**Kick-off: four-wheel robot car chassis**

Our customer is a brand that sells coding and robotics sets online to schools, clubs and hobbyists. It wants a small four-wheel car that arrives built. The buyer adds four AA cells (IEC R6, up to 14.5 x 50.5 mm) and a controller, and drives it the same day without soldering. Plan for 20,000 a year. This is a cheap product, and every return eats the margin.

**Use.** Dry indoor floors.
- Carries 0.5 kg on top.
- Runs at about 0.5 m/s on fresh cells.
- Turns on the spot, empty and laden.
- 12 mm of ground clearance.
- Users will add optical fork sensors later, so it must give them a pulse for every 12 mm of travel or less.
- A wheel held by a child, or cells put in backwards, must do no harm.
- Cells change without tools.

**Controller.** The buyer's own, up to 70 x 55 mm, lying on top. It takes 3.3 V at up to 0.15 A and gives four PWM signals.

**Spares.** Drive units and wheels will also be sold for cars that customers already own, in the common TT pattern. Ours must fit those:
- shaft 5.4 mm with flats 3.6 mm apart, 36.8 mm from tip to tip
- body 22.5 mm high and 18.8 mm thick
- two 3 mm mounting holes 17.5 mm apart, 20.6 mm behind the shaft
- 200 rpm free and 0.078 N m stalled at 6 V

**Shipping.** The built car goes in a carton of 300 x 180 x 80 mm inside, weighs at most 550 g without cells, and survives a 0.8 m drop in its carton.

**Making.** We have plastics moulding, sheet cutting, machining and assembly benches, with the usual regional suppliers for metal pressings, castings, rubber, wire goods, electronics and hardware.

**Design reasoning**

**What a turn on the spot costs**

A steered front axle needs knuckles, a link and a servo, and still can't turn on the spot. So the wheels stay fixed and the two sides run at different speeds. The price is torque, because the tyres scrub sideways.

With cells the car weighs about 0.58 kg, or 1.4 N a wheel. I take the sideways drag as 0.53 of that. With a 116 mm wheelbase and a 135 mm track, each wheel needs 1.4 x 0.53 x 116/135 x 0.0325 = 0.021 N m. With the payload, 2.7 N a wheel asks 0.039 N m.

AA cells behave like 6 V behind about 1 ohm. A motor that draws 1 A stalled is 6 ohm, so four stalled together take 6/(1 + 1.5) = 2.4 A, or 0.6 A each. Less the 0.2 A that a motor uses to turn itself, that gives 0.078 x 0.4/0.8 = 0.039 N m before the driver's losses, and about 0.036 after them. The empty car should turn. The laden one falls short.

**Four drives between two plates**

One motor a side would need a belt or gears across 116 mm, and the spares pattern already calls for a complete drive unit. So each wheel gets its own, and all four are alike. The motors point at the middle of the car. With the axles 58 mm from the centre, the ends of facing rotor shafts are 8 mm apart.

The frame is two identical decks, 255 x 150 mm, on six M3 x 28 brass posts. A moulded tub would need a large tool and would fix the hole pattern. Laser-cut 3 mm acrylic needs no tool, and the pattern changes with a file. The 28 mm gap leaves 4 mm over the brackets, where the battery leads cross one. With 5 N midway between post rows 109 mm apart, about 55 mm of deck is left beside the crosses: 136 N mm/(55 x 9/6) = 1.6 MPa. Tripled at the crosses' sharp corners that is about 5 MPa, and acrylic bears some 10 MPa for long.

The bumpers reach past the wheels at both ends. At the sides the tyres stand 5.6 mm proud of the decks, so rubber meets the carton first.

**Holding a gearbox on acrylic**

Each gearbox stands on the lower deck between two laser-cut T brackets, whose heads lie under the deck. Two M3 x 30 screws go through brackets and case. Drawn to 0.1 N m, each clamps with 0.1/(0.2 x 0.003) = 170 N, and gearbox and heads pinch the sheet between them. The screws sit 16.8 mm apart, not 17.5, so that the lower nut's flat lies 0.1 mm over the deck and can't turn. The case holes are oblong and take both pitches.

**48:1 in an 18.8 mm case**

A size 130 motor runs at about 9,600 rpm, so 200 rpm needs 48:1. A crown stage turns the corner (8:24), followed by 9:36, 15:30 and 15:30, all module 0.5. Four stages side by side would lengthen the case. Here they share two axes 11.25 mm apart: a fixed 2 mm pin, and the output shaft itself.

The second gear therefore runs on the output shaft at four times its speed, and the shaft is made in two halves on a 3 mm steel core pin. The pin also carries the wheel's bending moment. Its 1.9 mm tips run on into the flatted ends, where plastic alone is thinnest.

The last mesh carries 0.078/0.0075 = 10.4 N over a 2.6 mm face. With a tooth factor of 0.3 that is 27 MPa, fair for a short stall in nylon or acetal, which yield at about 40 (damp) and 60 MPa. The two alternate along the train, so no gear meshes with its own material. At 80,000 of each a year, gears, shaft halves and ABS case halves are all moulded. The shaft runs directly in the case walls. A moulded TPU strap, stretched over two hooks, holds the motor in its seat.

**Wheels and counting**

The 65 mm wheel has a moulded ABS rim and a hollow natural rubber tyre. The tyre's beads are stretched 3 % on their seats, and moulded keys drive it once the rubber relaxes. The socket is nominally 0.08 mm tight on the shaft's round.

A 20-slot disc on each inboard shaft end gives a pulse every 204/20 = 10.2 mm. It runs in a cross cut in the deck, which leaves room for a fork.

**Six volts, few to spare**

A common bipolar driver module loses about 2 V, which would leave roughly 100 rpm. I use our own two-layer board with low-loss bridges, one for each motor, and a 3.3 V converter that steps up as well as down.

- **Held wheel:** four stalled motors draw only 2.4 A, too little to trip a fuse that trips at 3.6 A. The board therefore rests all bridges for 11 s when any motor averages over 0.45 A for 10 s. An empty turn on the spot draws about 0.2 + 0.8 x 0.021/0.078 = 0.42 A. On an assumed drag that is too close to call; slicker tyres would widen the gap.
- **Short circuit:** a resettable fuse on the holder's plus contact guards the leads.
- **Reversed cells:** the two MOSFETs that switch the board also block a set that is all backwards. One cell backwards would still leave about 3 V the right way round, which would charge that cell until it may leak or burst. So two ribs stand beside each plus contact, 6.7 mm apart and 0.4 mm proud of it. A pip, at most 5.5 mm wide and at least 1 mm long, passes between them and touches. A flat end, at least 7 mm wide, stops on them, and the circuit stays open. The link spring at the front is wound the other way from the two at the rear, so that its tail too runs above the ribs.

Every motor has a red and a black lead to its own keyed plug. The holder's leads go down through a bracket slot that the upper deck doesn't otherwise use. The controller has a six-pole socket at the front, and the switch is reached under the front opening.

The open polypropylene holder sits in the middle of the upper deck. Behind it are about 95 mm of free deck for the controller.

**Building and mending**

1. Build each gearbox up from its inner case half, grease it and screw it shut. Add motor, strap and encoder disc.
2. Raise the inner bracket through the deck, then fit gearmotor, outer bracket, screws and nuts.
3. Press the wheels on while the car is open, with an anvil behind each shaft's inner end, so the case takes no force.
4. Fit the board on its spacers, plug in the motors and add the posts.
5. Rivet the holder's contacts, screw the holder to the upper deck, and close the car with six screws.
6. Click the battery leads into their plug last, as they must first pass the slot.

For repair, six screws, the battery plug and the controller's plug free the upper deck.

**Against the brief**

- Payload 0.5 kg: met for strength, about 5 MPa at the deck's notches against 10.
- Speed 0.5 m/s: to be tested. About 0.9 A free leaves 5.1 V, less a little in the driver, or 165 rpm and 0.56 m/s before load.
- Turn on the spot: empty, to be tested, with 0.021 N m needed against about 0.036. With the controller it draws 4 x 0.42 + 0.15 = 1.8 A, just over the 1.75 A that the fuse is sure to hold. It needs a fuse that holds more, yet trips below the 6 A of a short circuit. Laden, missed: it needs 0.039, so a full car steers in arcs. The tyres must be harder and slicker: a drag of 0.25 asks 2.7 x 0.25 x 116/135 x 0.0325 = 0.019 N m and 0.39 A a motor. The board allows that, but with the controller it makes 4 x 0.39 + 0.15 = 1.7 A, barely under the fuse's 1.75 A. Whether the fuse holds, whether a tyre that still stretches over the rim can be so slick, and what that costs in grip and in the drop has to be tested. The model doesn't have such tyres yet, and they hold up its release.
- Clearance 12 mm: met, 14.7 mm under the bracket heads.
- Pulse every 12 mm: met, 10.2 mm.
- Held wheel and cells all backwards: provided for, to be tested. One cell backwards: provided for, as the ribs stand 1.3 mm off the wall and the contact 0.9, which keeps a flat end 0.4 mm away. To be tested with cells of several makes.
- Cells without tools: to be tested. They go in by thumb, but the holder's leads lie across the tray's front end and have to be moved aside first. They need a route clear of the bays.
- Controller: space met, 70 x 55 mm on about 95 x 102 mm of deck, and signals, on four of the six poles. Its 3.3 V holds on fresh cells, where four stalled motors still leave about 3.5 V. On spent cells, 5 V behind the same 1 ohm, the converter itself draws 0.2 A and (5 - 0.2 x 1) x 1.5/2.5 = 2.9 V is left. That is too little for a regulator that only steps down, but the converter works from 2.5 V. To be tested on such cells.
- No soldering: not met yet. The model lacks a lead from the controller to its socket; a ready-crimped one must be added.
- Carton: met, 255 x 161 x about 71 mm in 300 x 180 x 80 mm.
- Mass 550 g: met by estimate, about 478 g.
- Spares: body met, 22.5 x 18.8 mm, and mounting holes, 17.5 mm apart and 20.6 mm behind the shaft. The shaft is 5.4 x 3.6 mm at its shoulder, but draft takes it to about 5.2 x 3.4 at the tip, so it may sit loose in other makers' wheels, and our tapered socket is about 0.25 mm tight at the tip of a straight shaft. Both must lose that draft, and then both grips are to be tested. The 200 rpm follows from 9,600/48; that and the 0.078 N m are to be tested.
- 0.8 m drop: to be tested.
- Cost: not costed. Parts, tools and bench time have to be priced.

Weak spots:
- The brackets have sharp inside corners in a brittle sheet. These must be rounded before the drop test.
- Another maker's gearmotor won't take both screws in our brackets unless their holes are opened.
- Rims pass the mounting screws' heads by 0.9 mm, less the shaft's end play.
- At the ends of the tolerances, the wheel's grip on the shaft's round falls to nothing. The flats still drive it, but it may pull off. Before release the socket must be tighter or its tolerance narrower.

design.py (build123d, millimetres) builds the pieces and their assembly, and ends with product, the parts list, where each made piece names the folder of its shop programs. Its other words: bodies: what moves as one, the first standing still; joins: how the copies of a body hold; joints: a tree, each at 0 in the pose drawn; flexible: thin and springy; couples: gears, screws, belts and cables; rolls: how it runs on the floor; cables: drawn only; order: each copy with the way it comes from, and how far; show: about six seconds of the product at work; set: formed after fitting; along: threaded on before the wire is fixed; carries: the load of its use; yearly: how many are made in a year; spec: the ratings, loads, sizes and flows of such a product; drives: what moves each axis; tools: tool points with their payload; tolerances: datums, sizes and fits that matter, by piece. Part 1 of 2:

FILE: design.py
"""Four-wheel skid-steer robot car chassis: two acrylic decks, four TT gearmotors, four wheels and a 4 x AA holder."""

import functools
import math

from build123d import *


# ---- Layout: x forward, y to the left
SHEET = 3  # acrylic of decks and brackets
AXLE_X = 58
GEARBOX_Y = 39.6  # middle plane of a gearbox
TYRE_R = 32.5
POST_L = 28
SIDES = (1, -1)
UNITS = {"front left": (1, 1), "front right": (1, -1), "rear right": (-1, -1), "rear left": (-1, 1)}
WHEEL_TEETH_ON = {"front left": 0, "front right": 1, "rear right": 3, "rear left": 0}
DRAFT, FINE_DRAFT = 1, 0.6  # the finer one for holes, seats and thin walls
SHUT_OFF = 3  # lean of faces on which a mould's halves shut
SLOPE, FINE_SLOPE = (math.tan(math.radians(angle)) for angle in (DRAFT, FINE_DRAFT))

# ---- Deck
DECK_L, DECK_W, WAIST_W = 255, 150, 102
BUMPER_X = 93.5  # the bumper's edge beside the wheel
BUMPER_BOW = ((122, 38.5), (109, 64))  # where its three arcs meet
TAB_L, DECK_CORNER_R, BUMPER_TIP_R = 35, 1.5, 0.8
M3_CLEAR, DECK_HOLE_D = 3.3, 3.8
POST_PLACES = [(x, side * y) for x, y in ((109, 59), (0, 57), (-109, 59)) for side in SIDES]
OPENING_X, OPENING_D = 97, 19.5
WINDOW_SIZE, WINDOW_X, WINDOW_Y, WINDOW_PITCH = (8, 4), 93, 17.5, 8
WINDOW_ROWS = {1: 3, -1: 4}  # windows a side, front and rear
MID_WINDOW = (-18, 15.5)
CROSS_Y, CROSS_ALONG, CROSS_ACROSS = 22.3, (20, 6.5), (6.5, 14)
TAB_SLOT_Y, TAB_SLOT = 49, (14, 4)
SLOT_W, LONG_SLOT_X, LONG_SLOT_L = 4, 115.2, 66
SLANT_SLOT_AT, SLANT_SLOT_L, SLANT_SLOT_ANGLE = (106.8, 51), 33, 118
BOARD_HOLES = [(3.5, 0), (AXLE_X, 11), (AXLE_X, -11)]
HOLES_BOTH_ENDS = [*BOARD_HOLES, (AXLE_X, 0), (AXLE_X, 33.5), (98.5, 51), (7, 70.5)]
HOLES_ONE_END = [(76, 0), (83.5, 45.5), (89, 45.5), (-26, 0), (-33, 0), (-37, 5), (-54.5, 42.5), (-84.5, 5), (-84.5, 43)]
BUMPER_HOLES, BUMPER_HOLE_D = [(123.5, 7), (115.5, 47)], 3
TAB_ROOT_HOLE = (12, 46)

# ---- Bracket, post, encoder disc
BRACKET_W, BRACKET_HEAD, BRACKET_TOP, BRACKET_R = 11.6, (17, 3.5), 4, 2
BRACKET_PLAY, BRACKET_HOLE_D = (0.1, 0.2), 3.4  # the holes let head and gearbox pinch a deck of 2.8 to 3.2
SCREW_PITCH = 16.8  # the lower nut's flat lies 0.1 over the deck, which keeps it from turning
NUT_AF, NUT_H = 5.5, 2.4  # ISO 4032 M3
M3, M3_PITCH, M3_CORE = 3, 0.5, 2.5
PAN_HEAD = (5.6, 2.4)  # ISO 7045 M3
POST_SCREW_L, MOTOR_SCREW_L = 8, 30
POST_AF, POST_CHAMFER = 5, 0.4
POST_THREAD_L, POST_DRILL_L, POST_LEAD_IN = 7, 9.5, 0.3
DRILL_POINT = 118
DISC_D, DISC_T, DISC_SLOTS = 26, 3, 20
DISC_HUB_D = 10  # the hub stops on the shaft's shoulder
DISC_SLOT_RADII, DISC_SLOT_W = (8.2, 11.2), 1.4

# ---- TT gearbox: the output shaft is the z axis and +z its wheel side, the motor lies at -x
CASE_NOSE, CASE_BACK, CASE_H, CASE_T = 11.2, -25.8, 22.5, 18.8
CASE_WALL = 1.2
CASE_NOSE_R, CASE_BACK_R, CASE_EDGE_R = 4, 0.8, 0.4
NECK_L, NECK_D, NECK_T = 12, 22.2, 17.3
MOUNT_X, MOUNT_PITCH, MOUNT_D, MOUNT_WALL = -20.6, 17.5, 3.1, 1.1  # the TT standard's holes, drawn out inward to SCREW_PITCH
LUG_L, LUG_H, LUG_T, LUG_HOLE = 5, 5, 2.6, 2.8
HOOK_X, HOOK_L, HOOK_W, HOOK_H = -31, 3, 3.6, 2  # from the face that holds the strap
PEG_D, PEG_H = 4, 2
CASE_SCREW_AT, CASE_SCREW_D, CASE_SCREW_L, CASE_SCREW_HEAD = (-22.9, 4.9), 2, 14, (3.8, 1.66)
CASE_SCREW_SINK, SINK_WALL, CASE_SCREW_CLEAR, CASE_SCREW_PILOT, CASE_BOSS_D = (4, 1.9), 0.9, 2.2, 1.5, 4
DOWEL_AT, DOWEL_D, DOWEL_H, DOWEL_PLAY = (8.2, 8.2), 1.8, 2.5, 0.08
SHAFT_D, SHAFT_FLATS, SHAFT_L, FLAT_L, JOURNAL_D, END_HOLE = 5.4, 3.6, 36.8, 7.9, 7.2, (1.8, 3)
SOCKET_GRIP = (0.08, 0.01)  # wheel and disc are this tight on the shaft's round and on its flats
SOCKET_BAND, BORE_BAND = 0.04, 0.035  # plus or minus: the moulder holds the shafts' ends and their sockets, and the bores that are pressed on steel
SOCKET_RELIEF_AT, SOCKET_RELIEF_D = (2.2, 1.8), 1.6  # round reliefs take the notch out of the socket's corners
THRUST_D, THRUST_T, THRUST_PLAY = 9, 1, 0.15
PIN_D, GEAR_PIN_L, PIN_BOSS_D, PIN_PLAY = 2, 18, 4.6, 0.02  # ISO 2338
CORE_PIN_D, CORE_PIN_BODY, CORE_PIN_TIP_D, CORE_PIN_L = 3, 18, 1.9, 28.8  # its tips reach through the journals into the flatted ends
CORE_PIN_CONE, KNURL_L, KNURL_GRIP = 1, 4, 0.02
GEAR_PLAY, JOURNAL_PLAY = 0.06, 0.1  # with this play taken up, the contact ratios are still 1.1 and 1.3
RUN, END_PLAY, LEAD_IN = 0.2, 0.1, 0.3  # loose play, end play and chamfer of the mouldings

# ---- Gear train, 48:1: teeth, profile shift and addendum of each wheel
MODULE, PRESSURE_ANGLE, DEDENDUM, TOOTH_THINNING = 0.5, 20, 1.2, 0.05
MOTOR_PINION, CROWN_TEETH = (8, 0.35, 0.85), 24
FIRST_PINION, FIRST_WHEEL = (9, 0.4, 0.85), (36, -0.4, 1)
STEP_PINION, STEP_WHEEL = (15, 0.2, 1), (30, -0.2, 1)  # the last two stages are alike
PIN_X = -MODULE * (STEP_PINION[0] + STEP_WHEEL[0]) / 2
CROWN_RADII, CROWN_BACK, CROWN_ROOT, CROWN_TIP = (5.9, 7), -3.9, -2.75, -1.75
SECOND_Z, THIRD_Z, OUTPUT_Z = (-1.3, 0.7), (2.9, 4.8), (5.1, 7.7)  # faces of the three large wheels
PINION_L, PINION_FLOOR, PINION_BORE = 7, 1, 1.95  # its blind bore grips the motor's 2 mm shaft and stops on its end

# ---- Motor, size 130: its front lies on z = 0 and its shaft points to +z
CAN_D, CAN_FLATS, CAN_L, CAN_WALL, CAP_L = 20.1, 15.1, 20, 0.5, 5
FRONT_BOSS, REAR_BOSS = (6.1, 1.6), (10, 2.2)
ROTOR_SHAFT_D, ROTOR_SHAFT_OUT, ROTOR_SHAFT_BACK = 2, 9, 1
FLUTES, FLUTE_W = 12, 0.12  # the knurl on the shaft's end
CAP_KEY, CAP_FIN, CAP_EDGE_R = (3.6, 2), (0.7, 0.8), 1.2
TAG_X, TAG_Z, TAG_W, TAG_T, TAG_OUT, TAG_HOLE = 5.6, -22.6, 2, 0.3, 3.2, 1
BUSH_D, BUSH_L = 5, 2
MAGNET_BORE, MAGNET_Z, MAGNET_ARC = 13.6, (-15, -2.5), 100
ARMATURE_D, ARMATURE_Z, ARMATURE_HUB, POLES, POLE_W, POLE_SHOE, POLE_GAP = 13, (-13.5, -4), 4.4, 3, 2, 1, 1.8
COIL_RADII, COIL_DEPTH = (2.6, 4.7), 1.3
COMMUTATOR_D, COMMUTATOR_Z, COMMUTATOR_SLIT = 3.6, (-23.8, -17), 0.3
BRUSH_T, BRUSH_W, CAP_FLOOR = 0.15, 1.6, 1
STRAP_T, STRAP_W, STRAP_RING, STRAP_END = 0.8, 7.2, 13.6, -27.5
STRAP_STRETCH, STRAP_NIP = 0.5, 0.35  # its legs are this short of the hooks and its bow this tight on the cap, to hold the motor in its seat with about 8 N

# ---- Wheel: the hub's end lies on z = 0, the outer face at +z
RIM_D, RIM_BACK, RIM_FACE, RIM_LIP_R = 52, 5.2, 30, 0.6
LIP_T, LIP_ROOT_R = 2, 0.4  # the lips lie inside the tyre; the outer one keeps a wall behind the step in its face
SEAT_D, RIM_WALL = 49, 1.2
BEAD_T, BEAD_RIB_H, BEAD_STRETCH = 1.5, 1, 0.75  # the beads are stretched 3 %
BEAD_KEY_W, BEAD_KEY_H = 3, 0.9  # two keys in each seat drive the tyre when its rubber has relaxed
LEDGE_R, LEDGE_Z, LIP_STEP = 21, (23.5, 24.8), (24.3, 29)
HUB_D = 11.25
SPOKES, SPOKE_TIP_W, SPOKE_TAPER, SPOKE_VALLEY_R = 5, 5.6, 13, 3.5
SPOKE_FACE = ((9, 28.8), (16, 28.4), (22.3, 27.3))  # the crown of the star
SPOKE_BACK, SPOKE_RIB = 17, 1.1
DISH_R, DISH_Z, HUB_CAP_D, HUB_CAP_Z = 8.3, 23.8, 9.5, 26.6
STUD_R, STUD_D, STUD_H = 6.5, 1.3, 1.6
TYRE_W, TREAD_FLAT, TREAD_DEPTH, SHOULDER_R = 25.8, 4, 0.9, 1.3  # the crown is flat in the middle and falls away to the shoulders
TYRE_WALL = 2
TYRE_SEAM = (0.3, 0.2)  # the fine ridge round the middle of the tread
TREAD_PITCHES = 24
CHEVRON_ACROSS, CHEVRON_L, CHEVRON_SLANT = (0.6, 6.4), 5, 3.2
SHOULDER_FROM, SHOULDER_L, BLOCK_R = 8.1, 5.7, 0.6

# ---- Holder for four IEC R6 (AA) cells, 14.5 x 50.5
HOLDER_X = 2
TRAY_L, TRAY_W, TRAY_H, TRAY_WALL, TRAY_FLOOR = 58, 63.5, 15.5, 1.25, 1.3
BAY_PITCH, CELL_Z = 15.4, 9.1
PAD_SIZE, PAD_TOP, PAD_LEAN = (24, 7.2), 1.9, 10
CELL_LIP_TOP, CELL_LIP_X, CELL_LIP_LEAN = 13.3, (8, 26), 0.6
CRADLE = ((3.8, 1.3), (6.1, 1.3), (6, 3.6), (4.9, 3.6))  # section, from the middle of the bay
DIVIDER_T, DIVIDER_HIGH, DIVIDER_LOW, DIVIDER_RAMP = 1, 12, 8, (13.5, 18.5)
LINK_GAP, LINK_GAP_Z = 2, 11.2  # the notch for a spring's tail, which runs above the ribs beside the plus contact
DIMPLE_D, DIMPLE_DEPTH = 4.5, 0.3
PAD_BOSS = (4, 0.15)  # on the second bay's pad
RAMP_W, RAMP_OUT = 6, 1.1  # leads a cell's plus end over its eyelet, with about 9 N of thumb
STOP_OUT, STOP_TOP, STOP_W = 1.3, 10, 8.8  # ribs that stop a reversed cell's flat end 0.4 short of the eyelet; the ramp's window sets their gap, 6.7 at the cell's axis
RAMP_FOOT, RAMP_LEAD_OUT = 12, 0.25  # it ends above the seated pip (IEC R6, 5.5 at most), which so rests on the eyelet alone
EYELET_D, EYELET_WALL, EYELET_FLANGE, EYELET_ROLL, EYELET_HOLE = 2.5, 0.3, 4, (3.6, 0.5), 2.6
WIRE_D, SPRING_EYE_R, SPRING_BASE_R, SPRING_PITCH = 0.6, 1.6, 4, 2.7  # 6 to 9 N on a cell
SPRING_RADII, SPRING_TIP_R = (3.7, 3.4, 3.1, 2.8, 2.5, 2.2), 1.9  # one for each half turn
END_SPRING_R = 3  # the minus spring doesn't narrow: its eyelet and a 5 mm anvil pass through it
FLAT_HEAD, HOLDER_SCREW_L = (5.5, 0.3), 10  # ISO 7046 M3
FUSE_L, FUSE_W, FUSE_T, FUSE_TAB, FUSE_TAB_T = 22, 5.2, 0.8, (5, 4.4), 0.15  # a battery strap fuse, riveted on by the plus eyelet

BOARD_X, BOARD_W, BOARD_HEAD, BOARD_T, BOARD_R, BOARD_HOLE_D = (-1, 87), 30, (14, 46), 1.6, 2, 3.2  # its head lies ahead of the encoder discs
SPACER_D, SPACER_L, BOARD_SCREW_L = 6, 4, 12
MOTOR_SOCKET_X, MOTOR_SOCKET_PITCH, FRONT_SOCKET_Y = 26, 7.2, 14.5
PH = {"pitch": 2, "ends": 3.9, "thick": 4.5, "deep": 6, "wall": 0.5, "floor": 1.2, "off": 0.55, "mated": 8, "pin": 0.5, "hole": 0.75, "mouth": 6.25, "back": 1.35}  # JST PH, 2 A
XH = {"pitch": 2.5, "ends": 4.9, "thick": 5.8, "deep": 7, "wall": 0.8, "floor": 2, "off": 0.55, "mated": 9.8, "pin": 0.64, "hole": 1, "mouth": 9.2, "back": 2.3}  # JST XH, 3 A
CONTROLLER_POLES, PIN_TAIL, CONTACT_GRIP = 6, 3.4, 0.02
SWITCH_SIZE, SWITCH_PLAY, SWITCH_INSET = (8.6, 4.5, 4.4), 0.1, 2.75
SWITCH_LEVER, SWITCH_LEVER_IN, SWITCH_TRAVEL = (2, 4, 1.5), 1, 2
SWITCH_PIN, SWITCH_PIN_PITCH, SWITCH_PIN_HOLE, SWITCH_LEG, SWITCH_LEG_PITCH, SWITCH_LEG_HOLE = (0.6, 0.4), 2, 0.9, (0.3, 1.1), 8.2, 1.5
LEAD_D, LEAD_BEND = 1.2, 4.5  # 24 AWG

# ---- Worked out
HALF_T = CASE_T / 2
CEILING = HALF_T - CASE_WALL
FLANGE_Z = CEILING - THRUST_PLAY
SHOULDER_Z = SHAFT_L / 2 - FLAT_L
STEM_END = END_PLAY - SECOND_Z[0]
DISC_HUB_L = GEARBOX_Y - SHOULDER_Z - CROSS_Y - DISC_T / 2  # the disc runs in the middle of the deck's cross
PINION_SEAT = ROTOR_SHAFT_OUT + PINION_FLOOR - PINION_L
LOWER_TOP = TYRE_R - CASE_H / 2  # the gearboxes stand on the deck
UPPER_TOP = LOWER_TOP + POST_L + SHEET
BRACKET_X = AXLE_X + MOUNT_X
TYRE_Z = (RIM_BACK + RIM_FACE) / 2
MOTOR_L = CAN_L + CAP_L
STRAP_BACK = CASE_BACK - MOTOR_L + STRAP_NIP  # the inner face of its ring
BAYS = [(k - 1.5) * BAY_PITCH for k in range(4)]
END_WALL_X = TRAY_L / 2 - TRAY_WALL  # its inner face, at the height of the cells' axes
FOOT = (Align.CENTER, Align.CENTER, Align.MIN)
HEAD = (Align.CENTER, Align.CENTER, Align.MAX)


def polar(radius, degrees):
    return radius * math.cos(math.radians(degrees)), radius * math.sin(math.radians(degrees))


def both_sides(*places):
    """Each place and its mirror image across the x axis."""
    return sorted({(x, side * y) for x, y in places for side in SIDES})


def four_corners(*places):
    return both_sides(*[(end * x, y) for x, y in places for end in SIDES])


def double_d(diameter, flats, plane=Plane.XY):
    """A circle with two flats, which face +y and -y."""
    with BuildSketch(plane) as section:
        Circle(diameter / 2)
        Rectangle(2 * diameter, flats, mode=Mode.INTERSECT)
    return section.sketch


def lead_in(diameter):
    """The chamfer at the mouth of a bore that opens toward z = 0."""
    with BuildPart() as mouth:
        Cone(diameter / 2 + LEAD_IN, diameter / 2 - END_PLAY, LEAD_IN + END_PLAY, align=FOOT)
    return mouth.part


def cored_hole(diameter, length, led_in=False):
    """A moulded hole of that diameter at its far end; it opens toward z = 0."""
    mouth = diameter + 2 * length * FINE_SLOPE
    with BuildPart() as pin:
        Cone(mouth / 2, diameter / 2, length, align=FOOT)
        if led_in:
            add(lead_in(mouth))
    return pin.part


def shaft_section(z, less=(0, 0)):
    """The TT standard shaft, 5.4 x 3.6, at z from its shoulder. Shaft and sockets have the same slight taper."""
    taper = 2 * z * FINE_SLOPE
    return double_d(SHAFT_D - taper - less[0], SHAFT_FLATS - taper - less[1], Plane.XY.offset(z))


def shaft_socket(depth):
    """The socket of wheel and disc, which opens toward z = 0: lead-in, grip and corner reliefs."""
    with BuildPart() as socket:
        loft([shaft_section(0, (-2 * LEAD_IN, -2 * LEAD_IN)), shaft_section(LEAD_IN, SOCKET_GRIP), shaft_section(depth, SOCKET_GRIP)], ruled=True)
        with Locations(four_corners(SOCKET_RELIEF_AT)):
            add(cored_hole(SOCKET_RELIEF_D, DISC_HUB_L + DISC_T))
    return socket.part


# ======== Frame


def make_deck():
    slot_y = GEARBOX_Y - HALF_T - SHEET / 2
    notch_y = GEARBOX_Y + HALF_T + SHEET / 2
    with BuildPart() as deck:
        with BuildSketch():
            with BuildLine():
                nose = TangentArc((DECK_L / 2, 0), BUMPER_BOW[0], tangent=(0, 1))
                bow = TangentArc(*BUMPER_BOW, tangent=nose % 1)
                TangentArc(BUMPER_BOW[1], (BUMPER_X, DECK_W / 2), tangent=bow % 1)
                Polyline((BUMPER_X, DECK_W / 2), (BUMPER_X, WAIST_W / 2), (TAB_L / 2, WAIST_W / 2), (TAB_L / 2, DECK_W / 2), (0, DECK_W / 2), (0, 0), (DECK_L / 2, 0))
            make_face()
            fillet(vertices().sort_by_distance((BUMPER_X, DECK_W / 2))[0], BUMPER_TIP_R)
            fillet([vertices().sort_by_distance(p)[0] for p in ((BUMPER_X, WAIST_W / 2), (TAB_L / 2, DECK_W / 2))], DECK_CORNER_R)
            with Locations(SLANT_SLOT_AT):
                SlotOverall(SLANT_SLOT_L, SLOT_W, rotation=SLANT_SLOT_ANGLE, mode=Mode.SUBTRACT)
            with Locations((AXLE_X, CROSS_Y)):  # room for the encoder disc and its fork
                Rectangle(*CROSS_ALONG, mode=Mode.SUBTRACT)
                Rectangle(*CROSS_ACROSS, mode=Mode.SUBTRACT)
            with Locations((BRACKET_X, slot_y), (BRACKET_X, notch_y)):
                Rectangle(BRACKET_W + 2 * BRACKET_PLAY[0], SHEET + 2 * BRACKET_PLAY[1], mode=Mode.SUBTRACT)
            mirror(about=Plane.XZ)
            mirror(about=Plane.YZ)
        extrude(amount=SHEET)
        with BuildSketch():
            with Locations(four_corners((LONG_SLOT_X, 0))):
                SlotOverall(LONG_SLOT_L, SLOT_W, rotation=90)
            with Locations(four_corners((OPENING_X, 0))):
                Circle(OPENING_D / 2)
            with Locations(both_sides(MID_WINDOW, *[(end * WINDOW_X, WINDOW_Y + k * WINDOW_PITCH) for end, count in WINDOW_ROWS.items() for k in range(count)])):
                Rectangle(*WINDOW_SIZE)
            with Locations(both_sides((0, TAB_SLOT_Y))):
                Rectangle(*TAB_SLOT)
            with Locations(four_corners(*HOLES_BOTH_ENDS) + both_sides(*HOLES_ONE_END)):
                Circle(DECK_HOLE_D / 2)
            with Locations(four_corners(*BUMPER_HOLES) + both_sides(TAB_ROOT_HOLE)):
                Circle(BUMPER_HOLE_D / 2)
            with Locations(POST_PLACES):
                Circle(M3_CLEAR / 2)
            with Locations(both_sides((HOLDER_X, BAYS[-1]))):  # the holder's two screws
                Circle(M3_CLEAR / 2)
        extrude(amount=SHEET, mode=Mode.SUBTRACT)
    return deck.part


def make_bracket():
    """T plate; y = 0 is the height of the axle. The lower deck hangs on its head."""
    shoulder = LOWER_TOP - SHEET - TYRE_R
    top = MOUNT_PITCH / 2 + BRACKET_TOP
    with BuildPart() as bracket:
        with BuildSketch():
            with Locations((0, shoulder)):
                Rectangle(BRACKET_W, top - shoulder, align=(Align.CENTER, Align.MIN))
                Rectangle(*BRACKET_HEAD, align=(Align.CENTER, Align.MAX))
            fillet(vertices().group_by(Axis.Y)[-1] + vertices().group_by(Axis.Y)[0], BRACKET_R)
            with Locations(both_sides((0, SCREW_PITCH / 2))):
                Circle(BRACKET_HOLE_D / 2, mode=Mode.SUBTRACT)
        extrude(amount=SHEET)
    return bracket.part


def make_post():
    corner = POST_AF / math.sqrt(3)
    point = M3_CORE / 2 / math.tan(math.radians(DRILL_POINT / 2))
    with BuildPart() as post:
        with BuildSketch(Plane.XZ):
            Polygon((M3 / 2 + POST_LEAD_IN, 0), (corner - POST_CHAMFER, 0), (corner + POST_CHAMFER, 2 * POST_CHAMFER), (corner + POST_CHAMFER, POST_L / 2), (0, POST_L / 2),
                    (0, POST_DRILL_L + point), (M3_CORE / 2, POST_DRILL_L), (M3_CORE / 2, POST_THREAD_L), (M3 / 2, POST_THREAD_L), (M3 / 2, POST_LEAD_IN), align=None)
        revolve(axis=Axis.Z)
        mirror(about=Plane.XY.offset(POST_L / 2))
        with BuildSketch():
            RegularPolygon(corner, 6)
        extrude(amount=POST_L, mode=Mode.INTERSECT)
    return post.part


def make_encoder_disc():
    # Moulded, as the laser cuts no slot this fine in 3 mm sheet
    with BuildPart() as disc:
        with BuildSketch():
            Circle(DISC_D / 2)
            with PolarLocations(sum(DISC_SLOT_RADII) / 2, DISC_SLOTS):
                Rectangle(DISC_SLOT_RADII[1] - DISC_SLOT_RADII[0], DISC_SLOT_W, mode=Mode.SUBTRACT)
        extrude(amount=DISC_T)
        with Locations(Location((0, 0, DISC_T + DISC_HUB_L), (180, 0, 0))):
            Cone(DISC_HUB_D / 2, DISC_HUB_D / 2 + DISC_HUB_L * SLOPE, DISC_HUB_L, align=FOOT)
            add(shaft_socket(DISC_HUB_L + DISC_T), mode=Mode.SUBTRACT)
    return disc.part


# ======== Gearbox


@functools.cache
def case_skin():
    """The outside of a case half, from the joint face at z = 0."""
    neck_end = CASE_BACK - NECK_L
    with BuildPart() as skin:
        with BuildSketch():
            with Locations((CASE_BACK, 0)):
                Rectangle(CASE_NOSE - CASE_BACK, CASE_H, align=(Align.MIN, Align.CENTER))
            fillet(vertices().group_by(Axis.X)[-1], CASE_NOSE_R)
            fillet(vertices().group_by(Axis.X)[0], CASE_BACK_R)
        extrude(amount=HALF_T, taper=DRAFT)
        fillet(edges().group_by(Axis.Z)[-1], CASE_EDGE_R)
        with BuildSketch():
            with Locations((CASE_NOSE, 0)):
                RectangleRounded(2 * LUG_L, LUG_H, LUG_H / 4)
        extrude(amount=LUG_T / 2, taper=DRAFT)
        with BuildSketch(Plane.YZ.offset(neck_end)):
            Circle(NECK_D / 2)
            Rectangle(NECK_D, NECK_T / 2, align=(Align.CENTER, Align.MIN), mode=Mode.INTERSECT)
        extrude(amount=NECK_L + CASE_WALL / 2)
        split(bisect_by=Plane((neck_end, 0, 0), z_dir=(1, 0, -math.tan(math.radians(SHUT_OFF)))))
        with Locations((HOOK_X, 0, NECK_T / 2)):  # the strap rides up its ramp
            with Locations(Rotation(90, 0, 0)):
                Wedge(HOOK_L, HOOK_H, HOOK_W, HOOK_L / 2, HOOK_H * SLOPE, HOOK_L - HOOK_H * SLOPE, HOOK_W - HOOK_H * SLOPE, align=(Align.MAX, Align.MIN, Align.CENTER))
    return skin.part


def gear_room(z):
    """The gears' room at height z: round at the nose, and clear of the corners that the screws pass."""
    lean = z * SLOPE
    side, back = CASE_H / 2 - CASE_WALL - lean, CASE_BACK + CASE_WALL + lean
    corner_x, corner_y = MOUNT_X + MOUNT_D / 2 + MOUNT_WALL + lean, CASE_SCREW_AT[1] - CASE_BOSS_D / 2 - lean
    rim = [(0, side), (corner_x, side), (corner_x, SCREW_PITCH / 2 - MOUNT_WALL - lean), (CASE_SCREW_AT[0] + CASE_BOSS_D / 4 + lean, corner_y), (back, corner_y)]
    with BuildSketch(Plane.XY.offset(z)) as room:
        with BuildLine():
            Polyline(*rim, *[(x, -y) for x, y in rim[::-1]])
            ThreePointArc((0, -side), (side, 0), (0, side))
        make_face()
        fillet([vertices().sort_by_distance(p)[0] for p in both_sides(*rim[1:4])], CASE_WALL)
    return room.sketch


def mount_holes():
    with BuildPart() as holes:
        with BuildSketch(Plane.XY.offset(HALF_T)):
            with Locations(both_sides((MOUNT_X, (MOUNT_PITCH + SCREW_PITCH) / 4))):
                SlotCenterToCenter((MOUNT_PITCH - SCREW_PITCH) / 2, MOUNT_D, rotation=90)
        extrude(amount=-HALF_T, taper=-FINE_DRAFT)
    return holes.part


@functools.cache
def case_half():
    """What both halves share: gear room, motor seat, journal bore and mounting holes."""
    mouth = CASE_BACK - NECK_L
    with BuildPart() as seat:
        loft([double_d(CAN_D + play, CAN_FLATS + play, Plane.YZ.offset(x))
              for x, play in ((mouth, END_PLAY + 4 * LEAD_IN), (mouth + 3 * LEAD_IN, END_PLAY), (CASE_BACK + CASE_WALL, END_PLAY))], ruled=True)
        split(bisect_by=Plane((CASE_BACK, 0, CAN_FLATS / 2 - 2 * CAN_WALL), z_dir=(-1, 0, -FINE_SLOPE)))
    with BuildPart() as room:
        loft([gear_room(0), gear_room(CEILING)], ruled=True)
        fillet(edges().group_by(Axis.Z)[-1], CASE_EDGE_R)
    with BuildPart() as half:
        add(case_skin())
        add([room.part, seat.part], mode=Mode.SUBTRACT)
        with BuildSketch(Plane.YZ.offset(CASE_BACK)):  # centres the motor's boss
            Circle((FRONT_BOSS[0] + END_PLAY) / 2)
        extrude(amount=FRONT_BOSS[1] + END_PLAY, mode=Mode.SUBTRACT)
        Hole((JOURNAL_D + JOURNAL_PLAY) / 2)
        with Locations((0, 0, CEILING)):
            add(lead_in(JOURNAL_D + JOURNAL_PLAY), mode=Mode.SUBTRACT)
        add(mount_holes(), mode=Mode.SUBTRACT)
        with Locations((CASE_NOSE + LUG_L / 2, 0)):
            Hole(LUG_HOLE / 2)
    return half.part


def case_screw_sinks():
    with BuildPart() as sinks:
        with Locations([(x, y, HALF_T) for x, y in both_sides(CASE_SCREW_AT)]):
            Cylinder(CASE_SCREW_SINK[0] / 2, CASE_SCREW_SINK[1], align=HEAD)
    return sinks.part


def case_corner_cores():
    """Holes from outside that take the lump out of the nose corners, behind the dowels."""
    with BuildPart() as cores:
        with Locations([Location((x, y, HALF_T), (180, 0, 0)) for x, y in both_sides(DOWEL_AT)]):
            add(cored_hole(DOWEL_D - RUN, CEILING))
    return cores.part


def case_peg():
    with BuildPart() as peg:
        with Locations((PIN_X, 0, HALF_T)):
            Cone(PEG_D / 2, PEG_D / 2 - PEG_H * SLOPE, PEG_H, align=FOOT)
        fillet(edges().sort_by(Axis.Z)[-1], CASE_EDGE_R)
    return peg.part


def make_outer_case():
    sink_d, sink_depth = CASE_SCREW_SINK
    with BuildPart() as case:
        add(case_half())
        add(case_peg())
        with Locations([(x, y, CEILING) for x, y in both_sides(CASE_SCREW_AT)]):  # keeps the wall under the screw heads
            Cone(sink_d / 2 + SINK_WALL, sink_d / 2 + SINK_WALL + sink_depth * SLOPE, sink_depth, align=HEAD)
        add([case_screw_sinks(), mount_holes()], mode=Mode.SUBTRACT)
        with Locations(both_sides(CASE_SCREW_AT)):
            add(cored_hole(CASE_SCREW_CLEAR, HALF_T - sink_depth), mode=Mode.SUBTRACT)
        with Locations((PIN_X, 0, CEILING)):
            add(cored_hole(PIN_D + PIN_PLAY, GEAR_PIN_L - 2 * CEILING + 4 * END_PLAY, led_in=True), mode=Mode.SUBTRACT)
        with Locations(both_sides(DOWEL_AT)):
            add(cored_hole(DOWEL_D + DOWEL_PLAY - 2 * CEILING * FINE_SLOPE, CEILING, led_in=True), mode=Mode.SUBTRACT)
    return case.part


def make_inner_case():
    boss_top = -CROWN_BACK + END_PLAY
    with BuildPart() as case:
        add(case_half())
        with Locations((PIN_X, 0, boss_top)):  # carries the gear pin and the crown wheel
            Cone(PIN_BOSS_D / 2, PIN_BOSS_D / 2 + (CEILING - boss_top) * SLOPE, CEILING - boss_top, align=FOOT)
            add(cored_hole(PIN_D + PIN_PLAY, CEILING - boss_top, led_in=True), mode=Mode.SUBTRACT)
        with Locations(both_sides(CASE_SCREW_AT)):
            add(cored_hole(CASE_SCREW_PILOT, CEILING), mode=Mode.SUBTRACT)
        with Locations(both_sides(DOWEL_AT)):
            Cone(DOWEL_D / 2 - DOWEL_H * FINE_SLOPE, DOWEL_D / 2, DOWEL_H, align=HEAD)
        chamfer(edges().group_by(Axis.Z)[0], LEAD_IN)
        add(case_corner_cores(), mode=Mode.SUBTRACT)
    return case.part


def half_tooth(wheel, radius):
    """Half the angle, in degrees, that an involute tooth takes up at a radius."""
    teeth, shift, _ = wheel
    angle = math.radians(PRESSURE_ANGLE)
    pitch_r = MODULE * teeth / 2
    thickness = MODULE * (math.pi / 2 + 2 * shift * math.tan(angle)) - TOOTH_THINNING
    there = math.acos(min(1, pitch_r * math.cos(angle) / radius))
    return math.degrees(thickness / (2 * pitch_r) + math.tan(angle) - angle - math.tan(there) + there)


def gear_outline(wheel, z):
    """Involute spur gear on a plane at z, with a tooth on +x."""
    teeth, shift, addendum = wheel
    pitch_r = MODULE * teeth / 2
    root, tip = pitch_r + MODULE * (shift - DEDENDUM), pitch_r + MODULE * (shift + addendum)
    start = max(root, pitch_r * math.cos(math.radians(PRESSURE_ANGLE)))
    flank = [polar(r, half_tooth(wheel, r)) for r in (start, (start + tip) / 2, tip)]
    with BuildSketch() as tooth:
        with BuildLine():
            Line((0, 0), flank[0])
            ThreePointArc(flank)
            mirror(about=Plane.XZ)
            RadiusArc(flank[-1], polar(tip, -half_tooth(wheel, tip)), tip)
        make_face()
        Circle(root - MODULE / 2, mode=Mode.SUBTRACT)
    with BuildSketch(Plane.XY.offset(z)) as outline:
        Circle(root)
        with PolarLocations(0, teeth):
            add(tooth.sketch)
    return outline.sketch


def crown_tooth_section(radius):
    """At each radius a crown tooth is the rack that runs with the motor's pinion there."""
    rolling = radius * MOTOR_PINION[0] / CROWN_TEETH
    lean = math.tan(math.acos(MODULE * MOTOR_PINION[0] / 2 * math.cos(math.radians(PRESSURE_ANGLE)) / rolling))
    half_pitch = math.pi * radius / CROWN_TEETH
    half = half_pitch - rolling * math.radians(half_tooth(MOTOR_PINION, rolling)) - TOOTH_THINNING
    at_root, at_tip = (min(half - (z + rolling) * lean, half_pitch - MODULE / 4) for z in (CROWN_ROOT, CROWN_TIP))
    with BuildSketch(Plane.YZ.offset(radius)) as section:
        Polygon((-at_root, CROWN_ROOT), (at_root, CROWN_ROOT), (at_tip, CROWN_TIP), (-at_tip, CROWN_TIP), align=None)
    return section.sketch


def pinion_teeth(wheel, foot, top):
    """The teeth are chamfered at the top, where the next wheel slides into mesh."""
    teeth, shift, addendum = wheel
    tip = MODULE * (teeth / 2 + shift + addendum)
    with BuildPart() as pinion:
        extrude(gear_outline(wheel, foot), amount=top - foot)
        with Locations((0, 0, foot)):
            Cone(tip - LEAD_IN + top - foot, tip - LEAD_IN, top - foot, align=FOOT, mode=Mode.INTERSECT)
    return pinion.part


def gear_bore(diameter, back, top):
    """A bore with its lead-in at the wheel's back."""
    with BuildPart() as bore:
        with Locations((0, 0, back)):
            Cylinder(diameter / 2, top - back, align=FOOT)
            add(lead_in(diameter))
    return bore.part


def pinion_bore():
    return gear_bore(PINION_BORE, 0, PINION_L - PINION_FLOOR)


def make_motor_pinion():
    with BuildPart() as pinion:
        add(pinion_teeth(MOTOR_PINION, 0, PINION_L))
        add(pinion_bore(), mode=Mode.SUBTRACT)
    return pinion.part


def make_crown_gear():
    with BuildPart() as tooth:
        loft([crown_tooth_section(r) for r in CROWN_RADII], ruled=True)
    with BuildPart() as crown:
        with Locations((0, 0, CROWN_BACK)):
            Cylinder(CROWN_RADII[1] + END_PLAY, CROWN_ROOT - CROWN_BACK, align=FOOT)
        with PolarLocations(0, CROWN_TEETH):
            add(tooth.part)
        add(pinion_teeth(FIRST_PINION, CROWN_ROOT, THIRD_Z[0] - END_PLAY))
        add(gear_bore(PIN_D + GEAR_PLAY, CROWN_BACK, CEILING), mode=Mode.SUBTRACT)
    return crown.part


def cluster_gear(wheel, faces, top, pin_d):
    """A wheel with the next stage's pinion on it, free on its pin."""
    with BuildPart() as cluster:
        extrude(gear_outline(wheel, faces[0]), amount=faces[1] - faces[0])
        add(pinion_teeth(STEP_PINION, faces[1], top))
        add(gear_bore(pin_d + GEAR_PLAY, faces[0], CEILING), mode=Mode.SUBTRACT)
    return cluster.part


def make_second_gear():
    return cluster_gear(FIRST_WHEEL, SECOND_Z, OUTPUT_Z[0] - END_PLAY, CORE_PIN_D)


def make_third_gear():
    return cluster_gear(STEP_WHEEL, THIRD_Z, CEILING - END_PLAY, PIN_D)


def shaft_end():
    """Thrust flange, journal and flatted end."""
    with BuildPart() as flats:
        loft([shaft_section(z) for z in (0, FLAT_L)], ruled=True)
        chamfer(edges().group_by(Axis.Z)[-1], LEAD_IN)
    with BuildPart() as end:
        with Locations((0, 0, FLANGE_Z)):
            Cylinder(THRUST_D / 2, THRUST_T, align=HEAD)
        with Locations((0, 0, SHOULDER_Z)):
            Cylinder(JOURNAL_D / 2, SHOULDER_Z - FLANGE_Z, align=HEAD)
        chamfer(edges().group_by(Axis.Z)[-1], LEAD_IN)
        with Locations((0, 0, SHOULDER_Z)):
            add(flats.part)
        with Locations(Location((0, 0, SHAFT_L / 2), (180, 0, 0))):
            add(cored_hole(*END_HOLE), mode=Mode.SUBTRACT)
    return end.part


def core_pin_seat(mouth):
    """The stepped blind hole for the core pin. Its body is tight, its knurled tip bites into the wall and stands on the floor."""
    body, tip = (CORE_PIN_D - KNURL_GRIP) / 2, (CORE_PIN_TIP_D - KNURL_GRIP) / 2
    step, floor = CORE_PIN_BODY / 2 + RUN, CORE_PIN_L / 2
    with BuildPart() as seat:
        with BuildSketch(Plane.XZ):
            Polygon((0, mouth), (body + LEAD_IN, mouth), (body, mouth + LEAD_IN), (body, step), (tip, step + CORE_PIN_CONE), (tip, floor), (0, floor), align=None)
        revolve(axis=Axis.Z)
    return seat.part


def make_core_pin():
    """Joins the two halves of the output shaft, sets their distance and carries the wheel's moment; the second gear runs on its middle."""
    body, tip = CORE_PIN_D / 2, CORE_PIN_TIP_D / 2
    step, end = CORE_PIN_BODY / 2, CORE_PIN_L / 2
    with BuildPart() as pin:  # the straight knurl on each tip is made but not drawn
        with BuildSketch(Plane.XZ):
            Polygon((0, 0), (body, 0), (body, step), (tip, step + CORE_PIN_CONE), (tip, end - RUN), (tip - RUN, end), (0, end), align=None)
        revolve(axis=Axis.Z)
        mirror(about=Plane.XY)
    return pin.part


def make_output_shaft():
    with BuildPart() as shaft:
        add(shaft_end())
        extrude(gear_outline(STEP_WHEEL, OUTPUT_Z[0]), amount=OUTPUT_Z[1] - OUTPUT_Z[0])
        add(core_pin_seat(OUTPUT_Z[0]), mode=Mode.SUBTRACT)
    return shaft.part


def make_encoder_shaft():
    """The inboard half of the output shaft; its stem keeps the second gear in place."""
    stem_l = FLANGE_Z - THRUST_T - STEM_END
    with BuildPart() as shaft:
        add(shaft_end())
        with Locations((0, 0, STEM_END)):
            Cone(SHAFT_D / 2, SHAFT_D / 2 + stem_l * SLOPE, stem_l, align=FOOT)
        add(core_pin_seat(STEM_END), mode=Mode.SUBTRACT)
    return shaft.part


def strap_bow(grow):
    """The strap's inner (0) or outer (STRAP_T) face, seen from above: close round the motor's cap, straight to the neck and along its flats."""
    leg = [(STRAP_BACK - grow, CAN_FLATS / 2 - STRAP_NIP + grow), (CASE_BACK - NECK_L, NECK_T / 2 + grow), (CASE_BACK, NECK_T / 2 + grow)]
    with BuildSketch(Plane.XZ) as bow:
        Polygon(*[(x, -z) for x, z in leg], *leg[::-1], align=None)
        fillet(vertices().group_by(Axis.X)[0], CAP_EDGE_R - STRAP_NIP + grow)
    return bow.sketch


def strap_skin():
    """The legs widen and thicken toward their ends, so that the mould shuts off on a slope."""
    back, swell, lean = STRAP_BACK - STRAP_T, HOOK_X - 2 * HOOK_L, math.tan(math.radians(SHUT_OFF))
    spread, outside = (STRAP_END - back) * lean, NECK_T / 2 + STRAP_T
    with BuildPart() as profile:
        extrude(strap_bow(STRAP_T), amount=STRAP_RING, both=True)
        with BuildSketch(Plane.XZ):
            Polygon(*both_sides((swell, outside))[::-1], *both_sides((STRAP_END, outside + (STRAP_END - swell) * lean)), align=None)
        extrude(amount=STRAP_RING, both=True)
    with BuildPart() as skin:
        with BuildSketch():
            Polygon(*both_sides((back, STRAP_W / 2))[::-1], *both_sides((STRAP_END, STRAP_W / 2 + spread)), align=None)
        extrude(amount=CASE_H, both=True)
        with Locations(Plane.YZ.offset(back)):
            Cone(STRAP_RING / 2, STRAP_RING / 2 + spread, STRAP_END - back, align=FOOT)
        add(profile.part, mode=Mode.INTERSECT)
    return skin.part


def make_motor_strap():
    with BuildPart() as strap:
        add(strap_skin())
        extrude(strap_bow(0), amount=STRAP_RING, both=True, mode=Mode.SUBTRACT)
        with Locations(Plane.YZ.offset(STRAP_BACK)):  # the ring takes the motor's rear boss
            Hole((REAR_BOSS[0] + RUN) / 2, depth=2 * STRAP_T)
        with Locations((HOOK_X - STRAP_STRETCH, 0, 0)):  # windows for the hooks
            Box(HOOK_L + 2 * RUN, HOOK_W + 2 * RUN, CASE_H, align=(Align.MAX, Align.CENTER, Align.CENTER), mode=Mode.SUBTRACT)
    return strap.part


# ======== Motor, bought as one unit


def make_motor_can():
    with BuildPart() as can:
        extrude(double_d(CAN_D, CAN_FLATS), amount=-CAN_L)
        fillet(edges().group_by(Axis.Z)[-1], 2 * CAN_WALL * 0.9)
        Cylinder(FRONT_BOSS[0] / 2, FRONT_BOSS[1], align=FOOT)
        extrude(double_d(CAN_D - 2 * CAN_WALL, CAN_FLATS - 2 * CAN_WALL, Plane.XY.offset(-CAN_WALL)), amount=-CAN_L, mode=Mode.SUBTRACT)
        Hole(BUSH_D / 2)
        with Locations((0, 0, -CAN_L)):  # notches that key the cap
            Box(2 * CAN_D, *CAP_KEY, align=FOOT, mode=Mode.SUBTRACT)
    return can.part


def make_motor_bush():
    with BuildPart() as bush:
        with Locations((0, 0, FRONT_BOSS[1])):
            Cylinder(BUSH_D / 2, BUSH_L, align=HEAD)
        Hole(ROTOR_SHAFT_D / 2 + 0.02)
    return bush.part


def make_motor_magnet():
    with BuildPart() as magnet:
        extrude(double_d(CAN_D - 2 * CAN_WALL, CAN_FLATS - 2 * CAN_WALL, Plane.XY.offset(MAGNET_Z[0])), amount=MAGNET_Z[1] - MAGNET_Z[0])
        with BuildSketch(Plane.XY.offset(MAGNET_Z[0])):
            Polygon((0, 0), polar(CAN_D, -MAGNET_ARC / 2), polar(CAN_D, MAGNET_ARC / 2), align=None)
            Circle(MAGNET_BORE / 2, mode=Mode.SUBTRACT)
        extrude(amount=MAGNET_Z[1] - MAGNET_Z[0], mode=Mode.INTERSECT)
    return magnet.part


def make_motor_cap():
    key_w, key_l = CAP_KEY
    fin_t, fin_h = CAP_FIN
    with BuildPart() as cap:
        extrude(double_d(CAN_D, CAN_FLATS, Plane.XY.offset(-CAN_L)), amount=-CAP_L)
        fillet(edges().group_by(Axis.Z)[0], CAP_EDGE_R)
        with BuildSketch(Plane.XY.offset(-CAN_L)):
            Circle(CAN_D / 2)
            Rectangle(2 * CAN_D, key_w, mode=Mode.INTERSECT)
        extrude(amount=key_l)
        with Locations([(0, side * (key_w - fin_t) / 2, key_l - CAN_L) for side in SIDES]):
            Box(CAN_D + 2 * fin_h, fin_t, key_l + CAP_L - CAP_EDGE_R, align=HEAD)
        with Locations((0, 0, -MOTOR_L)):
            Cylinder(REAR_BOSS[0] / 2, REAR_BOSS[1], align=HEAD)
        fillet(edges().group_by(Axis.Z)[0], CAN_WALL)
        extrude(double_d(CAN_D - 6 * CAN_WALL, CAN_FLATS - 4 * CAN_WALL, Plane.XY.offset(CAP_FLOOR - MOTOR_L)), amount=MOTOR_L, mode=Mode.SUBTRACT)
        Hole(ROTOR_SHAFT_D / 2 + 0.02)
        with Locations([(side * TAG_X, -CAN_FLATS / 2, TAG_Z) for side in SIDES]):
            Box(TAG_T, CAP_L, TAG_W, mode=Mode.SUBTRACT)
    return cap.part


def make_motor_brush():
    """A leaf on the commutator, and its solder tag, which comes out through the cap's inboard flat."""
    touch = COMMUTATOR_D / 2
    knee = -CAN_FLATS / 2 + 3 * CAN_WALL
    with BuildPart() as brush:
        with BuildSketch(Plane.YZ):
            with Locations(((knee - CAN_FLATS / 2 - TAG_OUT) / 2, 0)):
                RectangleRounded(knee + CAN_FLATS / 2 + TAG_OUT, TAG_W, TAG_W / 8)
            with Locations((TAG_W / 2 - CAN_FLATS / 2 - TAG_OUT, 0)):
                Circle(TAG_HOLE / 2, mode=Mode.SUBTRACT)
        tag = extrude(amount=TAG_T / 2, both=True, mode=Mode.PRIVATE)
        with Locations((TAG_X, 0)):
            add(tag)
        with BuildSketch():
            spine = [(TAG_X, knee - BRUSH_T), (touch, -touch), (touch, touch)]
            Polygon(*spine, *[(x + BRUSH_T, y + BRUSH_T) for x, y in spine[::-1]], align=None)
        extrude(amount=BRUSH_W / 2, both=True)
    return brush.part


def make_motor_rotor():
    """Shaft and three-pole lamination stack."""
    with BuildPart() as rotor:
        with BuildSketch(Plane.XY.offset(ARMATURE_Z[0])):
            Circle(ARMATURE_D / 2)
            Circle(ARMATURE_D / 2 - POLE_SHOE, mode=Mode.SUBTRACT)
            with PolarLocations(ARMATURE_D / 2, POLES, start_angle=180 / POLES):
                Rectangle(4 * POLE_SHOE, POLE_GAP, mode=Mode.SUBTRACT)
            with PolarLocations(0, POLES):
                Rectangle((ARMATURE_D - POLE_SHOE) / 2, POLE_W, align=(Align.MIN, Align.CENTER))
            Circle(ARMATURE_HUB / 2)
        extrude(amount=ARMATURE_Z[1] - ARMATURE_Z[0])
        with Locations((0, 0, ROTOR_SHAFT_OUT)):
            Cylinder(ROTOR_SHAFT_D / 2, ROTOR_SHAFT_OUT + MOTOR_L + REAR_BOSS[1] + ROTOR_SHAFT_BACK, align=HEAD)
        chamfer(edges().group_by(Axis.Z)[-1] + edges().group_by(Axis.Z)[0], RUN)
        with BuildSketch(Plane.XY.offset(ROTOR_SHAFT_OUT)):
            with PolarLocations(ROTOR_SHAFT_D / 2, FLUTES):
                Rectangle(FLUTE_W, FLUTE_W, rotation=45)
        extrude(amount=-KNURL_L, mode=Mode.SUBTRACT)
        with Locations((0, 0, ARMATURE_Z[1])):  # thrust sleeve behind the bush
            Cylinder(COMMUTATOR_D / 2, FRONT_BOSS[1] - BUSH_L - RUN - ARMATURE_Z[1], align=FOOT)
    return rotor.part


def make_motor_winding():
    """Three coils, their tails and the three-bar commutator."""
    stack = ARMATURE_Z[1] - ARMATURE_Z[0]
    with BuildPart() as coil:
        with BuildSketch(Plane.YZ.offset(COIL_RADII[0])):
            with Locations((0, sum(ARMATURE_Z) / 2)):
                RectangleRounded(POLE_W + 2 * COIL_DEPTH, stack + 2 * COIL_DEPTH, COIL_DEPTH)
                Rectangle(POLE_W, stack, mode=Mode.SUBTRACT)
        extrude(amount=COIL_RADII[1] - COIL_RADII[0])
        with BuildSketch(Plane.XZ):
            Polygon((COIL_RADII[0], ARMATURE_Z[0] - COIL_DEPTH), (COMMUTATOR_D / 3, COMMUTATOR_Z[1]), (COMMUTATOR_D / 3 + TAG_T, COMMUTATOR_Z[1]), (COIL_RADII[0] + 2 * TAG_T, ARMATURE_Z[0] - COIL_DEPTH), align=None)
        extrude(amount=TAG_T, both=True)
    with BuildPart() as winding:
        with BuildSketch(Plane.XY.offset(COMMUTATOR_Z[0])):
            Circle(COMMUTATOR_D / 2)
            Circle(ROTOR_SHAFT_D / 2, mode=Mode.SUBTRACT)
            with PolarLocations(COMMUTATOR_D / 2, POLES, start_angle=180 / POLES):
                Rectangle(2 * COMMUTATOR_SLIT, COMMUTATOR_SLIT, mode=Mode.SUBTRACT)
        extrude(amount=COMMUTATOR_Z[1] - COMMUTATOR_Z[0])
        with PolarLocations(0, POLES):
            add(coil.part)
    return winding.part


# ======== Wheel


def star(z, inset=0):
    """The five tapered spokes at height z; they are widest where the mould parts."""
    inset += abs(z - LEDGE_Z[0]) * SLOPE
    tip_r, taper, gap = SEAT_D / 2, math.radians(SPOKE_TAPER), math.pi / SPOKES
    half_tip = SPOKE_TIP_W / 2 - inset / math.cos(taper) - (tip_r - SPOKE_FACE[-1][0]) * math.tan(taper)
    valley = (half_tip + tip_r * math.tan(taper)) / (math.sin(gap) + math.cos(gap) * math.tan(taper))
    corners = [Vector(x, y).rotate(Axis.Z, 360 * k / SPOKES) for k in range(SPOKES) for x, y in ((tip_r, -half_tip), (tip_r, half_tip), polar(valley, 180 / SPOKES))]
    with BuildSketch(Plane.XY.offset(z)) as spokes:
        Polygon(*corners, align=None)
        fillet(vertices().sort_by_distance((0, 0))[:SPOKES], SPOKE_VALLEY_R + inset)
    return spokes.sketch

def make_rim():
    lip_r, seat_r = RIM_D / 2, SEAT_D / 2
    bore = seat_r - RIM_WALL - END_PLAY
    (dish_top_r, face_z), _, (spoke_r, spoke_z) = SPOKE_FACE
    dish_back = DISH_Z - RIM_WALL
    hub_root = HUB_D / 2 + dish_back * FINE_SLOPE
    with BuildPart() as channels:  # the spokes are hollow behind, with a rib down each edge
        with BuildSketch(Plane.XZ):
            Polygon((0, SPOKE_BACK), (seat_r, SPOKE_BACK), (seat_r, LEDGE_Z[0]), (LEDGE_R, LEDGE_Z[0]), (LEDGE_R - END_PLAY, spoke_z - RIM_WALL),
                    (dish_top_r + 2 * RIM_WALL, face_z - RIM_WALL - END_PLAY), (dish_top_r + 2 * RIM_WALL - END_PLAY, dish_back), (0, dish_back), align=None)
        revolve(axis=Axis.Z)
        loft([star(SPOKE_BACK, SPOKE_RIB - 2 * (LEDGE_Z[0] - SPOKE_BACK) * SLOPE), star(RIM_FACE, SPOKE_RIB)], ruled=True, mode=Mode.INTERSECT)
    with BuildPart() as rim:
        with BuildSketch(Plane.XZ):  # the spider's crown, dish and cap
            with BuildLine():
                ThreePointArc(*SPOKE_FACE)
                Polyline(SPOKE_FACE[-1], (bore - RUN, LEDGE_Z[1] - RUN), (seat_r - RIM_WALL / 2, LEDGE_Z[1] - RUN), (seat_r - RIM_WALL / 2, SPOKE_BACK), (0, SPOKE_BACK), (0, HUB_CAP_Z),
                         (HUB_CAP_D / 2 - LEAD_IN, HUB_CAP_Z), (HUB_CAP_D / 2, DISH_Z), (DISH_R, DISH_Z), SPOKE_FACE[0])
            make_face()
        revolve(axis=Axis.Z)
        loft([star(z) for z in (SPOKE_BACK, LEDGE_Z[0], RIM_FACE)], ruled=True, mode=Mode.INTERSECT)
        add(channels.part, mode=Mode.SUBTRACT)
        with BuildSketch(Plane.XZ):  # barrel, lips and ledge
            Polygon((bore + (LEDGE_Z[0] - RIM_BACK) * SLOPE, RIM_BACK), (lip_r, RIM_BACK), (lip_r, RIM_BACK + LIP_T), (seat_r, RIM_BACK + LIP_T), (seat_r, RIM_FACE - LIP_T), (lip_r, RIM_FACE - LIP_T),
                    (lip_r, RIM_FACE), (LIP_STEP[0] + LEAD_IN, RIM_FACE), LIP_STEP, (bore + RUN, LIP_STEP[1] - LEAD_IN), (bore, LEDGE_Z[1]), (LEDGE_R + END_PLAY, LEDGE_Z[1]), (LEDGE_R, LEDGE_Z[0]), (bore, LEDGE_Z[0]), align=None)
            fillet(vertices().sort_by_distance((lip_r, RIM_FACE))[0], RIM_LIP_R)
            fillet(vertices().sort_by_distance((seat_r, RIM_FACE - LIP_T))[0], LIP_ROOT_R)
            with Locations([(seat_r, TYRE_Z + side * (RIM_FACE - TYRE_Z - LIP_T - BEAD_T - BEAD_RIB_H)) for side in SIDES]):  # ribs behind the beads
                Trapezoid(2 * BEAD_RIB_H - RUN, BEAD_RIB_H, 65, rotation=-90, align=(Align.CENTER, Align.MIN))
        revolve(axis=Axis.Z)
        with Locations([(x, y, TYRE_Z + side * (RIM_FACE - TYRE_Z - LIP_T - BEAD_T / 2)) for x, y in both_sides((0, seat_r + BEAD_KEY_H / 2 - END_PLAY)) for side in SIDES]):
            Box(BEAD_KEY_W, BEAD_KEY_H + 2 * END_PLAY, BEAD_T + BEAD_RIB_H)
        Cone(HUB_D / 2, hub_root, dish_back, align=FOOT)
        with BuildSketch(Plane.XY.offset(dish_back)):  # webs from the hub to the spokes' ribs
            with PolarLocations(hub_root - RUN, SPOKES, start_angle=180 / SPOKES):
                Rectangle(dish_top_r + RIM_WALL + SPOKE_RIB + RUN - hub_root, SPOKE_RIB, align=(Align.MIN, Align.CENTER))
        extrude(amount=SPOKE_BACK - dish_back, taper=DRAFT)
        with Locations((0, 0, DISH_Z)):
            with PolarLocations(STUD_R, SPOKES):
                Cone(STUD_D / 2, STUD_D / 2 - END_PLAY, STUD_H, align=FOOT)
        add(shaft_socket(HUB_CAP_Z - RIM_WALL), mode=Mode.SUBTRACT)  # grips the shaft, and cores the hub beyond it
    return rim.part


def crowned(radius, half_width, corner):
    """A section of the tyre under its crown, on the XZ plane."""
    with BuildSketch(Plane.XZ) as section:
        SlotCenterToCenter(TREAD_FLAT, 2 * radius, rotation=90)
        Rectangle(2 * radius, 2 * half_width, align=(Align.MIN, Align.CENTER), mode=Mode.INTERSECT)
        fillet([vertices().sort_by_distance((radius, side * half_width))[0] for side in SIDES], corner)
    return section.sketch


def tyre_room():
    """The hollow of the tyre, with the bores and keyways of its beads and the seats of the rim's lips."""
    lip_z = RIM_FACE - TYRE_Z - LIP_T
    with BuildPart() as room:
        revolve(crowned(TYRE_R - TREAD_DEPTH - TYRE_WALL, lip_z - BEAD_T, SHOULDER_R), axis=Axis.Z)
        Cylinder(SEAT_D / 2 - BEAD_STRETCH, 2 * lip_z)
        Box(BEAD_KEY_W, SEAT_D + 2 * BEAD_KEY_H, 2 * lip_z)
        with Locations([(0, 0, side * (lip_z + TYRE_W / 2) / 2) for side in SIDES]):
            Cylinder(RIM_D / 2, TYRE_W / 2 - lip_z)
    return room.part


def make_tyre():
    near, far = CHEVRON_ACROSS
    lead = (CHEVRON_L + CHEVRON_SLANT) / 2
    with BuildPart() as blocks:  # one pitch of the tread
        with BuildSketch(Plane.YZ.offset(RIM_D / 2 + TYRE_WALL)):
            Polygon((CHEVRON_SLANT - lead, near), (lead, near), (CHEVRON_L - lead, far), (-lead, far), align=None)
            with Locations((0, SHOULDER_FROM)):
                RectangleRounded(SHOULDER_L, TYRE_W / 2, BLOCK_R, align=(Align.CENTER, Align.MIN))
            mirror(about=Plane.XZ)
        extrude(amount=TYRE_R - RIM_D / 2, dir=(1, 0, 0))
        revolve(Rotation(0, 0, -90) * crowned(TYRE_R, TYRE_W / 2 - END_PLAY, SHOULDER_R), axis=Axis.Z, revolution_arc=180, mode=Mode.INTERSECT)
    with BuildPart() as tyre:
        revolve(crowned(TYRE_R - TREAD_DEPTH, TYRE_W / 2, SHOULDER_R), axis=Axis.Z)
        Cylinder(TYRE_R - TREAD_DEPTH + TYRE_SEAM[1], TYRE_SEAM[0])
        with PolarLocations(0, TREAD_PITCHES, start_angle=180 / TREAD_PITCHES):
            add(blocks.part)
        add(tyre_room(), mode=Mode.SUBTRACT)
    return tyre.part


# ======== Battery holder

EYELET_PLACES = [(-1, BAYS[3]), (-1, BAYS[1]), (1, BAYS[2]), (1, BAYS[3]), (1, BAYS[0])]  # three links, minus, plus
PLUS_CONTACTS = {**dict.fromkeys(EYELET_PLACES[:3], 0), EYELET_PLACES[-1]: WIRE_D}  # under the last, a pad stands in for a spring's eye
LINK_SPRING_PLACES = [(-1, BAYS[2]), (-1, BAYS[0]), (1, BAYS[1])]


def tray_skin():
    outside, corner = TRAY_W / 2, TRAY_H - CELL_Z
    with BuildPart() as skin:
        with BuildSketch(Plane.YZ):
            with BuildLine():
                Polyline((0, 0), (outside - CELL_Z * FINE_SLOPE, 0), (outside, CELL_Z))
                TangentArc((outside, CELL_Z), (outside - corner, TRAY_H), tangent=(0, 1))
                Polyline((outside - corner, TRAY_H), (0, TRAY_H), (0, 0))
            make_face()
            mirror(about=Plane.YZ)
        extrude(amount=TRAY_L / 2, both=True)
    return skin.part


def tray_room():
    """The inside of the tray, drafted about the height of the cells' axes."""
    less = 2 * (CELL_Z - TRAY_FLOOR) * FINE_SLOPE
    with BuildPart() as room:
        with BuildSketch(Plane.XY.offset(TRAY_FLOOR)):
            Rectangle(2 * END_WALL_X - less, TRAY_W - 2 * TRAY_WALL - less)
        extrude(amount=TRAY_H, taper=-FINE_DRAFT)
    return room.part


def lip_windows():
    """The room under the four lips, which opens through the floor."""
    inside = TRAY_W / 2 - TRAY_WALL
    radius = inside - BAYS[-1]
    tip = BAYS[-1] + math.sqrt(radius ** 2 - (CELL_LIP_TOP - CELL_Z) ** 2)
    spread = CELL_LIP_TOP * math.tan(math.radians(SHUT_OFF))
    start, stop = CELL_LIP_X
    with BuildPart() as windows:
        with BuildSketch(Plane.YZ):
            with BuildLine():
                RadiusArc((tip, CELL_LIP_TOP), (inside, CELL_Z), radius)
                Polyline((inside, CELL_Z), (inside + CELL_Z * FINE_SLOPE, 0), (tip - spread, 0), (tip, CELL_LIP_TOP))
            make_face()
        extrude(amount=TRAY_L / 2, dir=(1, 0, 0))
        with BuildSketch(Plane.XZ):
            Polygon((start - spread, 0), (stop + spread, 0), (stop, CELL_LIP_TOP), (start, CELL_LIP_TOP), align=None)
        extrude(amount=TRAY_W, both=True, mode=Mode.INTERSECT)
        mirror(about=Plane.XZ)
        mirror(about=Plane.YZ)
    return windows.part


def ramp_block(section, lean, width=RAMP_W):
    """A section across the front wall, of that width at the wall's top and widening downward."""
    half, spread = width / 2, TRAY_H * math.tan(math.radians(lean))
    with BuildPart() as block:
        with BuildSketch(Plane.XZ):
            Polygon(*section, align=None)
        extrude(amount=RAMP_W, both=True)
        with BuildSketch(Plane.YZ):
            Polygon((-half - spread, 0), (half + spread, 0), (half, TRAY_H), (-half, TRAY_H), align=None)
        extrude(amount=TRAY_L, mode=Mode.INTERSECT)
    return block.part
